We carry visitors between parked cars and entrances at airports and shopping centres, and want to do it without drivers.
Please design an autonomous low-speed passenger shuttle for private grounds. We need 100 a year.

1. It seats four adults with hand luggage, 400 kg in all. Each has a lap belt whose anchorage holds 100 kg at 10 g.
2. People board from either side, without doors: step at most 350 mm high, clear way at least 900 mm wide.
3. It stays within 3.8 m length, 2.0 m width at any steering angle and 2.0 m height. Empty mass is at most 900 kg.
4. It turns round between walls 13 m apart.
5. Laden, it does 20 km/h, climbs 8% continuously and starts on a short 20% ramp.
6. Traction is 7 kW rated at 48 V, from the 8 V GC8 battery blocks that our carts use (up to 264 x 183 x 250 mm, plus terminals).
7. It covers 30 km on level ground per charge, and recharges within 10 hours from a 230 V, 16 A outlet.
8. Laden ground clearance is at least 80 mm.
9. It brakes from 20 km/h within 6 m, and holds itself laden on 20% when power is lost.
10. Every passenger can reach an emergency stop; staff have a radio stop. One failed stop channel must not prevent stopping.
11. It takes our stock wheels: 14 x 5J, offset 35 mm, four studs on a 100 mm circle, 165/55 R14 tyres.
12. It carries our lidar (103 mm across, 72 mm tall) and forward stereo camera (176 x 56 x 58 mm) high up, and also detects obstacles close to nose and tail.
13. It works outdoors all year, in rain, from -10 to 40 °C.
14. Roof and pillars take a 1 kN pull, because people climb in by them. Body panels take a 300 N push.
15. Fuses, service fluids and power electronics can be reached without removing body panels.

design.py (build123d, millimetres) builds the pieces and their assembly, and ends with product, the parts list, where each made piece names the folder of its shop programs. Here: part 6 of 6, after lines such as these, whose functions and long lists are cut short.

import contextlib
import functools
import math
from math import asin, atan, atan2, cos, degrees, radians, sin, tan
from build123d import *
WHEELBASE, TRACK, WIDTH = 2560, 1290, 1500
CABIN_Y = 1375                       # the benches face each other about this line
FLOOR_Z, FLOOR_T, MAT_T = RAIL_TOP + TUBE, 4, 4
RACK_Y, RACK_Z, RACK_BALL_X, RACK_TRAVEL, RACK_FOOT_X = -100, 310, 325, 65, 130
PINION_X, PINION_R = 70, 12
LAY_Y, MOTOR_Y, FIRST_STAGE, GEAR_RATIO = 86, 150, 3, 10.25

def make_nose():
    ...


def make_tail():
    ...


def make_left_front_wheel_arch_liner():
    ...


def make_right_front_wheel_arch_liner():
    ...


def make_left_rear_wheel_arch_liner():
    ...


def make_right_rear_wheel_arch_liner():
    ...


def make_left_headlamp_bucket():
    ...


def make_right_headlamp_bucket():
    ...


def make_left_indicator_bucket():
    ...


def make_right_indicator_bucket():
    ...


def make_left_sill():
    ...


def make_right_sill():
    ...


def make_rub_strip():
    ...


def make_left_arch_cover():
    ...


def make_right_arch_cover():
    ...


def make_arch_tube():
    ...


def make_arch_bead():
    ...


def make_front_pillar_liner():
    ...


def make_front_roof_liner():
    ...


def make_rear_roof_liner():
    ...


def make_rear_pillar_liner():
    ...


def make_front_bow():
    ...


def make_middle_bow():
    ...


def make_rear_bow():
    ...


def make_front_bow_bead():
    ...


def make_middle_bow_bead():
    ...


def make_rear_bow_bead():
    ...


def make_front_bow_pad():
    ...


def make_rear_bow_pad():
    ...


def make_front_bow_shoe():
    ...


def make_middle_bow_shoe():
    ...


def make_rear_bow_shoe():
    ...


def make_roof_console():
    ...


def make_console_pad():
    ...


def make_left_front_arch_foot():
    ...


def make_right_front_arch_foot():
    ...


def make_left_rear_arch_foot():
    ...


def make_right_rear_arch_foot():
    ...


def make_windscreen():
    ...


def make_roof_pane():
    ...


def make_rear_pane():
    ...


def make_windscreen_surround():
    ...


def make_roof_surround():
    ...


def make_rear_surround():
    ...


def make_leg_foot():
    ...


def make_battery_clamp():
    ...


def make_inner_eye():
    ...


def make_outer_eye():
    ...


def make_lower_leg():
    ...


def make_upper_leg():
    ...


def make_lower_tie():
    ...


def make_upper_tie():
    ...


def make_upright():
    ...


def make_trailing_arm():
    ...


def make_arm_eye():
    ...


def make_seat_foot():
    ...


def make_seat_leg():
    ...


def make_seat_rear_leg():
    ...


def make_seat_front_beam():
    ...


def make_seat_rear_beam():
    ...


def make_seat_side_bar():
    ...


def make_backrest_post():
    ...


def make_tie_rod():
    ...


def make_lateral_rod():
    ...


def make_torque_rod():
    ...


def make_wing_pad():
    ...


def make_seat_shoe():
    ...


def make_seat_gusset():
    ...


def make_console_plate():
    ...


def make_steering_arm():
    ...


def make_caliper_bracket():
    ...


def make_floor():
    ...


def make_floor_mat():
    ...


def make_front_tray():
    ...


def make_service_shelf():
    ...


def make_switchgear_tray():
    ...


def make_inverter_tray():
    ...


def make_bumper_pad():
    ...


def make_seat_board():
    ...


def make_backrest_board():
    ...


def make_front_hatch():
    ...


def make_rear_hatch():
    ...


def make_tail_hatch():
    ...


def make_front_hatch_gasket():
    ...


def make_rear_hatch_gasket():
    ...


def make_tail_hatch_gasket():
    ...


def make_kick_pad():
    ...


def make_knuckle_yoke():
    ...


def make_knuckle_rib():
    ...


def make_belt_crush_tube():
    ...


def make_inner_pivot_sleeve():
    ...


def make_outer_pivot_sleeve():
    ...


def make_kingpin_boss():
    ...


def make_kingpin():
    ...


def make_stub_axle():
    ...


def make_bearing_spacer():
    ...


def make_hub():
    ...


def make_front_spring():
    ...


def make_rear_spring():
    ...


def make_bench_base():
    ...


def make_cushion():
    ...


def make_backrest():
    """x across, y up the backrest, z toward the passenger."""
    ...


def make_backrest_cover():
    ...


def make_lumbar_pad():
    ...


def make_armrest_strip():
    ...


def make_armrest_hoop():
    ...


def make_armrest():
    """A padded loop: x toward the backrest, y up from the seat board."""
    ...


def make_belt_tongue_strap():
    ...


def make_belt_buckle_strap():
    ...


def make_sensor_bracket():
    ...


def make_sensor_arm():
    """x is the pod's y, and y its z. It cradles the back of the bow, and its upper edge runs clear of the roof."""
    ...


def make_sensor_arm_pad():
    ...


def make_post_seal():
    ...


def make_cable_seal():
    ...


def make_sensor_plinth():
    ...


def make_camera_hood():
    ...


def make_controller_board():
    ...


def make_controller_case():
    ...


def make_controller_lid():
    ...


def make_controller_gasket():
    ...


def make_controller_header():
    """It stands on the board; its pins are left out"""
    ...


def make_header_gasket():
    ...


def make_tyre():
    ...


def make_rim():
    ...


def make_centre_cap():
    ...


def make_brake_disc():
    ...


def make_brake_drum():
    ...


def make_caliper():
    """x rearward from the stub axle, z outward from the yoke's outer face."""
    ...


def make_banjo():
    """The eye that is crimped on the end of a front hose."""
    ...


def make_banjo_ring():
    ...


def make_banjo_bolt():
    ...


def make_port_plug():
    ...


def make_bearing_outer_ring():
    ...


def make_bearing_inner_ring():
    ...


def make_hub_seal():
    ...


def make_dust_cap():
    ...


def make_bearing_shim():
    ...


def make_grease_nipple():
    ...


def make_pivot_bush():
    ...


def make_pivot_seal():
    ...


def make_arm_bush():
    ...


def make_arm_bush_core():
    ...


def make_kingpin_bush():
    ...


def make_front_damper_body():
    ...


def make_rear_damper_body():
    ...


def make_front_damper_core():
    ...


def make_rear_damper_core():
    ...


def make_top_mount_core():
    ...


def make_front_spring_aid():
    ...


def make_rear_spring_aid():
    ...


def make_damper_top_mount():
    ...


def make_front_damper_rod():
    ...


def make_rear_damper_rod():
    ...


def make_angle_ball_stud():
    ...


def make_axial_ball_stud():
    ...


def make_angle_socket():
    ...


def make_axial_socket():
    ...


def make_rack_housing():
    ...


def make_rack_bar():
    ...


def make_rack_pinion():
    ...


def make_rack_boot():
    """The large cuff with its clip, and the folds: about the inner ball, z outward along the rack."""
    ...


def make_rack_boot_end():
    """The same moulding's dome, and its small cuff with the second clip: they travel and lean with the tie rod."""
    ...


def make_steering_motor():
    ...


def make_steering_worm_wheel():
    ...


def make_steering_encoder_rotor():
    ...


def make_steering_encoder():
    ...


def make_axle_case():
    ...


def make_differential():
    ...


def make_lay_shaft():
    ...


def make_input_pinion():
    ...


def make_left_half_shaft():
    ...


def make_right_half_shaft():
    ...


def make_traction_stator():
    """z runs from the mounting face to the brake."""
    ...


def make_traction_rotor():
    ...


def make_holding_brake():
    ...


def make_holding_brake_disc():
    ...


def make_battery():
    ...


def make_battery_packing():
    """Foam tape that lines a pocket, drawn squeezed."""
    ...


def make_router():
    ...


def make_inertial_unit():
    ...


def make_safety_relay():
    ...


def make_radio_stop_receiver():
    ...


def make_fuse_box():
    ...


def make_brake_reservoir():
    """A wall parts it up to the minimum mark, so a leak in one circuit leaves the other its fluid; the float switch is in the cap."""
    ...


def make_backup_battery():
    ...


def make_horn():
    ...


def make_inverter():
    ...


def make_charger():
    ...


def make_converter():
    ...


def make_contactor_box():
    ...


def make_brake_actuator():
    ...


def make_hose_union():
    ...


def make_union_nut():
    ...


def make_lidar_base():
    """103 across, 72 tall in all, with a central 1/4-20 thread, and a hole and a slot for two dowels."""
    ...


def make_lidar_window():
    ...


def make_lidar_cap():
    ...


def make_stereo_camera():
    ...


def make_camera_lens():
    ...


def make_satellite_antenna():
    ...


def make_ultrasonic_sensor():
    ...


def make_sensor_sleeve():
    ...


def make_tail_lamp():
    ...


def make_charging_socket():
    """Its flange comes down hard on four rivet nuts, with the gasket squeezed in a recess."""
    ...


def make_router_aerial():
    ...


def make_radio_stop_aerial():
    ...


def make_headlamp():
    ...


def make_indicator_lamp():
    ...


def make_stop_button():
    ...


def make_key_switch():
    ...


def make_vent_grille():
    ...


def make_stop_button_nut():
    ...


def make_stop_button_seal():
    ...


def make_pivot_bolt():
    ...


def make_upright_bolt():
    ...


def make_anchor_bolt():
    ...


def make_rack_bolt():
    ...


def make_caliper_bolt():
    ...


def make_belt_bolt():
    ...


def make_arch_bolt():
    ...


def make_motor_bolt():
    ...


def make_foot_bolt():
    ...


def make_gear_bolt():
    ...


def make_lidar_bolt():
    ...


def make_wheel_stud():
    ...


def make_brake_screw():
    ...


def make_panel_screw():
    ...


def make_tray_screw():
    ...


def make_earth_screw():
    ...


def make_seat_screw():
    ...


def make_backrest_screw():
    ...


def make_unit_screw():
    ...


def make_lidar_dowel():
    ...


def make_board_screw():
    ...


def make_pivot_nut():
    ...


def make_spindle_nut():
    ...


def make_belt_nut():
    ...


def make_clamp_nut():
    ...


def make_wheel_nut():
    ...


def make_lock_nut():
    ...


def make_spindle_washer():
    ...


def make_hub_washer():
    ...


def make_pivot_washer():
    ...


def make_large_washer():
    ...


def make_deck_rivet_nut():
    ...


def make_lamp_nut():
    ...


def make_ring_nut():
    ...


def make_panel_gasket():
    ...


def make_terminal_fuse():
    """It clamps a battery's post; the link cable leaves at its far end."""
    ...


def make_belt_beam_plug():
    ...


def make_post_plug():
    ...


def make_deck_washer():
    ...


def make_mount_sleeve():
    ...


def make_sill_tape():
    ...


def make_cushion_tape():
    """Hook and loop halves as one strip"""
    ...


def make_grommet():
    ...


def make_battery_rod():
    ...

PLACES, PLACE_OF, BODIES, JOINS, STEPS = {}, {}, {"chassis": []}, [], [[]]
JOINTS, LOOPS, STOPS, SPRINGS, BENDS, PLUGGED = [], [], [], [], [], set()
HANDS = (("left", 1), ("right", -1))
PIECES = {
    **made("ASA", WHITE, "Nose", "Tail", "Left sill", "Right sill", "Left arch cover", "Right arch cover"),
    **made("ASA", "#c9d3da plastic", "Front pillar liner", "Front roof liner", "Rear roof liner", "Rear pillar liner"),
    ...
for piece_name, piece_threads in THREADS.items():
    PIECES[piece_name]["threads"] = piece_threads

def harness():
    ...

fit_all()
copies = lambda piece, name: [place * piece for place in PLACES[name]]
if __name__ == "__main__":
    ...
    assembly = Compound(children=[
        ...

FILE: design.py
        *copies(make_unit_screw(), "Unit screw"),  # Unit screw
        *copies(make_router(), "Router"),  # Router
        *copies(make_inertial_unit(), "Inertial unit"),  # Inertial unit
        *copies(make_safety_relay(), "Safety relay"),  # Safety relay
        *copies(make_radio_stop_receiver(), "Radio stop receiver"),  # Radio stop receiver
        *copies(make_tray_screw(), "Tray screw"),  # Tray screw
        *copies(make_service_shelf(), "Service shelf"),  # Service shelf
        *copies(make_backup_battery(), "Backup battery"),  # Backup battery
        *copies(make_fuse_box(), "Fuse box"),  # Fuse box
        *copies(make_brake_reservoir(), "Brake reservoir"),  # Brake reservoir
        *copies(make_controller_case(), "Controller case"),  # Controller case
        *copies(make_controller_board(), "Controller board"),  # Controller board
        *copies(make_controller_header(), "Controller header"),  # Controller header
        *copies(make_board_screw(), "Board screw"),  # Board screw
        *copies(make_controller_gasket(), "Controller gasket"),  # Controller gasket
        *copies(make_header_gasket(), "Header gasket"),  # Header gasket
        *copies(make_controller_lid(), "Controller lid"),  # Controller lid
        *copies(make_switchgear_tray(), "Switchgear tray"),  # Switchgear tray
        *copies(make_contactor_box(), "Contactor box"),  # Contactor box
        *copies(make_inverter_tray(), "Inverter tray"),  # Inverter tray
        *copies(make_inverter(), "Inverter"),  # Inverter
        *copies(make_charger(), "Charger"),  # Charger
        *copies(make_battery_rod(), "Battery rod"),  # Battery rod
        *copies(make_battery_packing(), "Battery packing"),  # Battery packing
        *copies(make_battery(), "Battery"),  # Battery
        *copies(make_battery_clamp(), "Battery clamp"),  # Battery clamp
        *copies(make_clamp_nut(), "Clamp nut"),  # Clamp nut
        *copies(make_terminal_fuse(), "Terminal fuse"),  # Terminal fuse
        *copies(make_large_washer(), "Large washer"),  # Large washer
        *copies(make_earth_screw(), "Earth screw"),  # Earth screw
        *copies(make_floor(), "Floor"),  # Floor
        *copies(make_floor_mat(), "Floor mat"),  # Floor mat
        *copies(make_rack_housing(), "Rack housing"),  # Rack housing
        *copies(make_rack_bar(), "Rack bar"),  # Rack bar
        *copies(make_rack_pinion(), "Rack pinion"),  # Rack pinion
        *copies(make_rack_bolt(), "Rack bolt"),  # Rack bolt
        *copies(make_steering_motor(), "Steering motor"),  # Steering motor
        *copies(make_steering_worm_wheel(), "Steering worm wheel"),  # Steering worm wheel
        *copies(make_gear_bolt(), "Gear bolt"),  # Gear bolt
        *copies(make_steering_encoder(), "Steering encoder"),  # Steering encoder
        *copies(make_steering_encoder_rotor(), "Steering encoder rotor"),  # Steering encoder rotor
        *copies(make_hose_union(), "Hose union"),  # Hose union
        *copies(make_union_nut(), "Union nut"),  # Union nut
        *copies(make_lower_leg(), "Lower leg"),  # Lower leg
        *copies(make_lower_tie(), "Lower tie"),  # Lower tie
        *copies(make_inner_eye(), "Inner eye"),  # Inner eye
        *copies(make_outer_eye(), "Outer eye"),  # Outer eye
        *copies(make_pivot_bush(), "Pivot bush"),  # Pivot bush
        *copies(make_pivot_seal(), "Pivot seal"),  # Pivot seal
        *copies(make_grease_nipple(), "Grease nipple"),  # Grease nipple
        *copies(make_inner_pivot_sleeve(), "Inner pivot sleeve"),  # Inner pivot sleeve
        *copies(make_pivot_bolt(), "Pivot bolt"),  # Pivot bolt
        *copies(make_pivot_washer(), "Pivot washer"),  # Pivot washer
        *copies(make_pivot_nut(), "Pivot nut"),  # Pivot nut
        *copies(make_front_damper_body(), "Front damper body"),  # Front damper body
        *copies(make_front_damper_rod(), "Front damper rod"),  # Front damper rod
        *copies(make_front_damper_core(), "Front damper core"),  # Front damper core
        *copies(make_front_spring_aid(), "Front spring aid"),  # Front spring aid
        *copies(make_front_spring(), "Front spring"),  # Front spring
        *copies(make_damper_top_mount(), "Damper top mount"),  # Damper top mount
        *copies(make_top_mount_core(), "Top mount core"),  # Top mount core
        *copies(make_upper_leg(), "Upper leg"),  # Upper leg
        *copies(make_upper_tie(), "Upper tie"),  # Upper tie
        *copies(make_knuckle_yoke(), "Knuckle yoke"),  # Knuckle yoke
        *copies(make_stub_axle(), "Stub axle"),  # Stub axle
        *copies(make_knuckle_rib(), "Knuckle rib"),  # Knuckle rib
        *copies(make_caliper_bracket(), "Caliper bracket"),  # Caliper bracket
        *copies(make_steering_arm(), "Steering arm"),  # Steering arm
        *copies(make_upright(), "Upright"),  # Upright
        *copies(make_kingpin_boss(), "Kingpin boss"),  # Kingpin boss
        *copies(make_kingpin_bush(), "Kingpin bush"),  # Kingpin bush
        *copies(make_outer_pivot_sleeve(), "Outer pivot sleeve"),  # Outer pivot sleeve
        *copies(make_kingpin(), "Kingpin"),  # Kingpin
        *copies(make_spindle_washer(), "Spindle washer"),  # Spindle washer
        *copies(make_spindle_nut(), "Spindle nut"),  # Spindle nut
        *copies(make_tie_rod(), "Tie rod"),  # Tie rod
        *copies(make_lock_nut(), "Lock nut"),  # Lock nut
        *copies(make_axial_socket(), "Axial socket"),  # Axial socket
        *copies(make_axial_ball_stud(), "Axial ball stud"),  # Axial ball stud
        *copies(make_rack_boot(), "Rack boot"),  # Rack boot
        *copies(make_rack_boot_end(), "Rack boot end"),  # Rack boot end
        *copies(make_angle_socket(), "Angle socket"),  # Angle socket
        *copies(make_angle_ball_stud(), "Angle ball stud"),  # Angle ball stud
        *copies(make_upright_bolt(), "Upright bolt"),  # Upright bolt
        *copies(make_hub(), "Hub"),  # Hub
        *copies(make_wheel_stud(), "Wheel stud"),  # Wheel stud
        *copies(make_bearing_outer_ring(), "Bearing outer ring"),  # Bearing outer ring
        *copies(make_bearing_inner_ring(), "Bearing inner ring"),  # Bearing inner ring
        *copies(make_bearing_spacer(), "Bearing spacer"),  # Bearing spacer
        *copies(make_bearing_shim(), "Bearing shim"),  # Bearing shim
        *copies(make_hub_seal(), "Hub seal"),  # Hub seal
        *copies(make_hub_washer(), "Hub washer"),  # Hub washer
        *copies(make_dust_cap(), "Dust cap"),  # Dust cap
        *copies(make_brake_disc(), "Brake disc"),  # Brake disc
        *copies(make_caliper(), "Caliper"),  # Caliper
        *copies(make_caliper_bolt(), "Caliper bolt"),  # Caliper bolt
        *copies(make_banjo_ring(), "Banjo ring"),  # Banjo ring
        *copies(make_port_plug(), "Port plug"),  # Port plug
        *copies(make_banjo(), "Banjo"),  # Banjo
        *copies(make_banjo_bolt(), "Banjo bolt"),  # Banjo bolt
        *copies(make_lateral_rod(), "Lateral rod"),  # Lateral rod
        *copies(make_axle_case(), "Axle case"),  # Axle case
        *copies(make_differential(), "Differential"),  # Differential
        *copies(make_lay_shaft(), "Lay shaft"),  # Lay shaft
        *copies(make_input_pinion(), "Input pinion"),  # Input pinion
        *copies(make_left_half_shaft(), "Left half shaft"),  # Left half shaft
        *copies(make_right_half_shaft(), "Right half shaft"),  # Right half shaft
        *copies(make_traction_stator(), "Traction stator"),  # Traction stator
        *copies(make_traction_rotor(), "Traction rotor"),  # Traction rotor
        *copies(make_motor_bolt(), "Motor bolt"),  # Motor bolt
        *copies(make_holding_brake(), "Holding brake"),  # Holding brake
        *copies(make_holding_brake_disc(), "Holding brake disc"),  # Holding brake disc
        *copies(make_brake_screw(), "Brake screw"),  # Brake screw
        *copies(make_brake_drum(), "Brake drum"),  # Brake drum
        *copies(make_torque_rod(), "Torque rod"),  # Torque rod
        *copies(make_trailing_arm(), "Trailing arm"),  # Trailing arm
        *copies(make_arm_eye(), "Arm eye"),  # Arm eye
        *copies(make_arm_bush(), "Arm bush"),  # Arm bush
        *copies(make_arm_bush_core(), "Arm bush core"),  # Arm bush core
        *copies(make_rear_damper_body(), "Rear damper body"),  # Rear damper body
        *copies(make_rear_damper_rod(), "Rear damper rod"),  # Rear damper rod
        *copies(make_rear_damper_core(), "Rear damper core"),  # Rear damper core
        *copies(make_rear_spring_aid(), "Rear spring aid"),  # Rear spring aid
        *copies(make_rear_spring(), "Rear spring"),  # Rear spring
        *copies(make_deck_washer(), "Deck washer"),  # Deck washer
        *copies(make_left_front_wheel_arch_liner(), "Left front wheel arch liner"),  # Left front wheel arch liner
        *copies(make_panel_screw(), "Panel screw"),  # Panel screw
        *copies(make_right_front_wheel_arch_liner(), "Right front wheel arch liner"),  # Right front wheel arch liner
        *copies(make_left_rear_wheel_arch_liner(), "Left rear wheel arch liner"),  # Left rear wheel arch liner
        *copies(make_right_rear_wheel_arch_liner(), "Right rear wheel arch liner"),  # Right rear wheel arch liner
        *copies(make_nose(), "Nose"),  # Nose
        *copies(make_sensor_sleeve(), "Sensor sleeve"),  # Sensor sleeve
        *copies(make_ultrasonic_sensor(), "Ultrasonic sensor"),  # Ultrasonic sensor
        *copies(make_left_headlamp_bucket(), "Left headlamp bucket"),  # Left headlamp bucket
        *copies(make_headlamp(), "Headlamp"),  # Headlamp
        *copies(make_lamp_nut(), "Lamp nut"),  # Lamp nut
        *copies(make_left_indicator_bucket(), "Left indicator bucket"),  # Left indicator bucket
        *copies(make_indicator_lamp(), "Indicator lamp"),  # Indicator lamp
        *copies(make_right_headlamp_bucket(), "Right headlamp bucket"),  # Right headlamp bucket
        *copies(make_right_indicator_bucket(), "Right indicator bucket"),  # Right indicator bucket
        *copies(make_key_switch(), "Key switch"),  # Key switch
        *copies(make_stop_button_nut(), "Stop button nut"),  # Stop button nut
        *copies(make_router_aerial(), "Router aerial"),  # Router aerial
        *copies(make_radio_stop_aerial(), "Radio stop aerial"),  # Radio stop aerial
        *copies(make_deck_rivet_nut(), "Deck rivet nut"),  # Deck rivet nut
        *copies(make_mount_sleeve(), "Mount sleeve"),  # Mount sleeve
        *copies(make_bumper_pad(), "Bumper pad"),  # Bumper pad
        *copies(make_wing_pad(), "Wing pad"),  # Wing pad
        *copies(make_front_hatch(), "Front hatch"),  # Front hatch
        *copies(make_front_hatch_gasket(), "Front hatch gasket"),  # Front hatch gasket
        *copies(make_tail(), "Tail"),  # Tail
        *copies(make_panel_gasket(), "Panel gasket"),  # Panel gasket
        *copies(make_tail_lamp(), "Tail lamp"),  # Tail lamp
        *copies(make_charging_socket(), "Charging socket"),  # Charging socket
        *copies(make_ring_nut(), "Ring nut"),  # Ring nut
        *copies(make_rear_hatch(), "Rear hatch"),  # Rear hatch
        *copies(make_rear_hatch_gasket(), "Rear hatch gasket"),  # Rear hatch gasket
        *copies(make_tail_hatch(), "Tail hatch"),  # Tail hatch
        *copies(make_tail_hatch_gasket(), "Tail hatch gasket"),  # Tail hatch gasket
        *copies(make_sill_tape(), "Sill tape"),  # Sill tape
        *copies(make_left_sill(), "Left sill"),  # Left sill
        *copies(make_rub_strip(), "Rub strip"),  # Rub strip
        *copies(make_right_sill(), "Right sill"),  # Right sill
        *copies(make_front_tray(), "Front tray"),  # Front tray
        *copies(make_converter(), "Converter"),  # Converter
        *copies(make_horn(), "Horn"),  # Horn
        *copies(make_brake_actuator(), "Brake actuator"),  # Brake actuator
        *copies(make_seat_front_beam(), "Seat front beam"),  # Seat front beam
        *copies(make_seat_side_bar(), "Seat side bar"),  # Seat side bar
        *copies(make_seat_leg(), "Seat leg"),  # Seat leg
        *copies(make_seat_foot(), "Seat foot"),  # Seat foot
        *copies(make_seat_rear_beam(), "Seat rear beam"),  # Seat rear beam
        *copies(make_belt_crush_tube(), "Belt crush tube"),  # Belt crush tube
        *copies(make_seat_rear_leg(), "Seat rear leg"),  # Seat rear leg
        *copies(make_seat_shoe(), "Seat shoe"),  # Seat shoe
        *copies(make_seat_gusset(), "Seat gusset"),  # Seat gusset
        *copies(make_backrest_post(), "Backrest post"),  # Backrest post
        *copies(make_belt_beam_plug(), "Belt beam plug"),  # Belt beam plug
        *copies(make_post_plug(), "Post plug"),  # Post plug
        *copies(make_foot_bolt(), "Foot bolt"),  # Foot bolt
        *copies(make_anchor_bolt(), "Anchor bolt"),  # Anchor bolt
        *copies(make_bench_base(), "Bench base"),  # Bench base
        *copies(make_kick_pad(), "Kick pad"),  # Kick pad
        *copies(make_stop_button_seal(), "Stop button seal"),  # Stop button seal
        *copies(make_stop_button(), "Stop button"),  # Stop button
        *copies(make_vent_grille(), "Vent grille"),  # Vent grille
        *copies(make_seat_board(), "Seat board"),  # Seat board
        *copies(make_armrest_strip(), "Armrest strip"),  # Armrest strip
        *copies(make_armrest_hoop(), "Armrest hoop"),  # Armrest hoop
        *copies(make_armrest(), "Armrest"),  # Armrest
        *copies(make_seat_screw(), "Seat screw"),  # Seat screw
        *copies(make_cushion_tape(), "Cushion tape"),  # Cushion tape
        *copies(make_cushion(), "Cushion"),  # Cushion
        *copies(make_belt_tongue_strap(), "Belt tongue strap"),  # Belt tongue strap
        *copies(make_belt_buckle_strap(), "Belt buckle strap"),  # Belt buckle strap
        *copies(make_belt_bolt(), "Belt bolt"),  # Belt bolt
        *copies(make_belt_nut(), "Belt nut"),  # Belt nut
        *copies(make_backrest_board(), "Backrest board"),  # Backrest board
        *copies(make_backrest_screw(), "Backrest screw"),  # Backrest screw
        *copies(make_backrest(), "Backrest"),  # Backrest
        *copies(make_lumbar_pad(), "Lumbar pad"),  # Lumbar pad
        *copies(make_backrest_cover(), "Backrest cover"),  # Backrest cover
        *copies(make_arch_tube(), "Arch tube"),  # Arch tube
        *copies(make_front_bow_shoe(), "Front bow shoe"),  # Front bow shoe
        *copies(make_front_bow(), "Front bow"),  # Front bow
        *copies(make_middle_bow_shoe(), "Middle bow shoe"),  # Middle bow shoe
        *copies(make_middle_bow(), "Middle bow"),  # Middle bow
        *copies(make_rear_bow_shoe(), "Rear bow shoe"),  # Rear bow shoe
        *copies(make_rear_bow(), "Rear bow"),  # Rear bow
        *copies(make_sensor_arm(), "Sensor arm"),  # Sensor arm
        *copies(make_console_plate(), "Console plate"),  # Console plate
        *copies(make_leg_foot(), "Leg foot"),  # Leg foot
        *copies(make_roof_console(), "Roof console"),  # Roof console
        *copies(make_console_pad(), "Console pad"),  # Console pad
        *copies(make_left_front_arch_foot(), "Left front arch foot"),  # Left front arch foot
        *copies(make_left_rear_arch_foot(), "Left rear arch foot"),  # Left rear arch foot
        *copies(make_right_front_arch_foot(), "Right front arch foot"),  # Right front arch foot
        *copies(make_right_rear_arch_foot(), "Right rear arch foot"),  # Right rear arch foot
        *copies(make_arch_bolt(), "Arch bolt"),  # Arch bolt
        *copies(make_arch_bead(), "Arch bead"),  # Arch bead
        *copies(make_left_arch_cover(), "Left arch cover"),  # Left arch cover
        *copies(make_front_pillar_liner(), "Front pillar liner"),  # Front pillar liner
        *copies(make_front_roof_liner(), "Front roof liner"),  # Front roof liner
        *copies(make_rear_roof_liner(), "Rear roof liner"),  # Rear roof liner
        *copies(make_rear_pillar_liner(), "Rear pillar liner"),  # Rear pillar liner
        *copies(make_right_arch_cover(), "Right arch cover"),  # Right arch cover
        *copies(make_front_bow_bead(), "Front bow bead"),  # Front bow bead
        *copies(make_middle_bow_bead(), "Middle bow bead"),  # Middle bow bead
        *copies(make_rear_bow_bead(), "Rear bow bead"),  # Rear bow bead
        *copies(make_windscreen(), "Windscreen"),  # Windscreen
        *copies(make_windscreen_surround(), "Windscreen surround"),  # Windscreen surround
        *copies(make_rear_pane(), "Rear pane"),  # Rear pane
        *copies(make_rear_surround(), "Rear surround"),  # Rear surround
        *copies(make_roof_pane(), "Roof pane"),  # Roof pane
        *copies(make_roof_surround(), "Roof surround"),  # Roof surround
        *copies(make_front_bow_pad(), "Front bow pad"),  # Front bow pad
        *copies(make_rear_bow_pad(), "Rear bow pad"),  # Rear bow pad
        *copies(make_sensor_arm_pad(), "Sensor arm pad"),  # Sensor arm pad
        *copies(make_post_seal(), "Post seal"),  # Post seal
        *copies(make_cable_seal(), "Cable seal"),  # Cable seal
        *copies(make_sensor_plinth(), "Sensor plinth"),  # Sensor plinth
        *copies(make_sensor_bracket(), "Sensor bracket"),  # Sensor bracket
        *copies(make_grommet(), "Grommet"),  # Grommet
        *copies(make_lidar_dowel(), "Lidar dowel"),  # Lidar dowel
        *copies(make_lidar_base(), "Lidar base"),  # Lidar base

        *copies(make_lidar_window(), "Lidar window"),  # Lidar window
        *copies(make_lidar_cap(), "Lidar cap"),  # Lidar cap
        *copies(make_lidar_bolt(), "Lidar bolt"),  # Lidar bolt
        *copies(make_stereo_camera(), "Stereo camera"),  # Stereo camera
        *copies(make_camera_lens(), "Camera lens"),  # Camera lens
        *copies(make_camera_hood(), "Camera hood"),  # Camera hood
        *copies(make_satellite_antenna(), "Satellite antenna"),  # Satellite antenna
        *copies(make_rim(), "Rim"),  # Rim
        *copies(make_tyre(), "Tyre"),  # Tyre
        *copies(make_centre_cap(), "Centre cap"),  # Centre cap
        *copies(make_wheel_nut(), "Wheel nut"),  # Wheel nut
    ])

    product = {
        "name": "UISEE four-seat driverless shuttle, outdoor vehicle",
        "yearly": 100,
        "pieces": PIECES,
        "bodies": BODIES,
        "joins": JOINS,
        "joints": JOINTS,
        "loops": LOOPS,
        "stops": STOPS,
        "springs": SPRINGS,
        "bends": BENDS,
        "couples": [
            {"follows": "pinion", "drive": "rack", "ratio": -degrees(1 / PINION_R), "between": ["Rack pinion-1", "Rack bar-1"], "unit": True},
            *({"follows": f"{hand} rear wheel", "drive": "differential", "ratio": 1, "between": [f"{hand.title()} half shaft-1", "Differential-1"], "unit": True} for hand, _ in HANDS),
            {"follows": "lay shaft", "drive": "differential", "ratio": -GEAR_RATIO / FIRST_STAGE, "between": ["Lay shaft-1", "Differential-1"], "unit": True},
            {"follows": "traction rotor", "drive": "lay shaft", "ratio": -FIRST_STAGE, "between": ["Input pinion-1", "Lay shaft-1"], "unit": True}],
        # Rack: 60 N m on a 12 mm pinion at 90%. Rear wheels: 33 (100) N m x 10.25 at 90%; 200 rpm is 20 km/h.
        # Laden, 1210 kg: the rated torque climbs 8% for good; a short 20% ramp asks 675 N m, and 835 to start on it at 0.5 m/s2.
        # Standing there asks 625; the holding brake gives 100 x 10.25 = 1025.
        "drives": [
            {"joint": "rack", "by": ["Steering motor-1", "Steering worm wheel-1"], "rated": 4500, "peak": 4500, "speed": 50},
            {"joint": "differential", "by": ["Traction stator-1", "Traction rotor-1"], "rated": 300, "peak": 920, "speed": 1200, "brake": True}],
        "tools": [{"on": "Floor mat-1", "at": [0, CABIN_Y, FLOOR_Z + FLOOR_T + MAT_T], "payload_kg": 400}],
        "rolls": {"along": [0, -1, 0], "wheels": [["left front wheel", "Tyre-1"], ["right front wheel", "Tyre-2"], ["left rear wheel", "Tyre-3"], ["right rear wheel", "Tyre-4"]],
                  "driven_by": "left rear wheel"},
        "carries": [{"on": ["Seat board-1"], "newtons": 2000}, {"on": ["Seat board-2"], "newtons": 2000}],
        # Supply rails
        #   48 V, 300 A: six 8 V batteries in series, with a terminal fuse in each bank -> contactor box (service switch, fuse, precharge, contactor) -> inverter; 50 mm2, d 12.
        #     In that box the charger (25 A; 2 x 6 mm2, d 10) has a fuse of 40 A, and the converter in the nose (24 A; 2 x 4 mm2, d 9) one of 30 A.
        #   230 V, 7 A while charging: inlet -> charger, three-core, d 9; an earth wire, d 4, runs from the inlet to its own screw on the left tail rail.
        #   13.8 V, 80 A: converter (2 x 16 mm2, d 14) and backup battery (d 12) -> fuse box. The key switch (d 4) works its main relay and the converter's remote input.
        #     Fused from there, each two-core: steering motor 35 A (d 10), brake actuator 17 A, computer 12 A and controller 13 A (d 8).
        #     On the controller board the processor, the safety relay and each group of lamps, horn and sensors have fuses of their own.
        #   3.3 V, 0.3 A: regulator on the controller board.
        # Drivers and inputs; all of the controller's leads leave by its one header
        #   Traction motor: inverter, three phases d 12; its encoder and thermistor d 6. The inverter is on CAN 1, through the contactor box (d 9).
        #   Safety relay: both channels run through the four stop buttons (d 5, d 6) and the radio stop receiver (d 5). Either channel alone drops the contactor
        #     and opens the brake actuator's stop input (d 5), which brakes all four wheels; the holding brake follows after 0.5 s. Steering stays powered.
        #   Contactor coil and holding brake: fed by the safety relay (d 8), switched by Q1 and Q2; d 9 to the contactor box, then d 6 to the brake.
        #   Charging inlet: with a plug in it, its contact (d 4) opens the contactor coil's lead in the contactor box, and tells the controller.
        #   Steering motor: its own driver, CAN 2; the angle encoder hangs on that driver. Brake actuator: its own driver, CAN 1.
        #   Computer: CAN 3. It feeds and reads router and inertial unit; lidar and camera have 12 V and Ethernet from the router,
        #     and the antenna goes to the inertial unit, all through the left front pillar. Router and radio stop each have an aerial on the front deck (coaxial, d 5).
        #   Lamps: Q3 to Q6. Horn: Q7. Ultrasonic sensors: 12 V and CAN 3.
        #   Brake fluid: two circuits, each with its own chamber of the reservoir and its own feed (d 7), from the actuator (hoses d 8) to the front calipers
        #     and the rear drums (pipe d 4.75, three hoses d 10). The level switch (d 4) goes to the actuator, which reports it; low fluid ends the run.
        "cables": harness(),
        "order": STEPS[0],
        "show": [
            {"move": {"differential": 360}, "seconds": 2},
            {"move": {"rack": RACK_TRAVEL, "left lower wishbone": 2.1, "right lower wishbone": 0}, "seconds": 0.7},
            {"move": {"rack": -RACK_TRAVEL, "left lower wishbone": 0, "right lower wishbone": 2.1}, "seconds": 1.2},
            {"move": {"rack": 0, "left lower wishbone": 6, "right lower wishbone": 6, "left trailing arm.turn": 3}, "seconds": 0.8},
            {"move": {"left lower wishbone": 0, "right lower wishbone": 0, "left trailing arm.turn": 0, "right trailing arm.turn": 3}, "seconds": 0.7},
            {"move": {"differential": 0, "right trailing arm.turn": 0}, "seconds": 1.3}],
        "spec": {"grams": 750000, "size": [WIDTH, 3420, 1815], "volts": 48, "watts": 7000, "use": "vehicle, outdoor", "mates": [["Hub-1", "PCD 100"]]},
    }
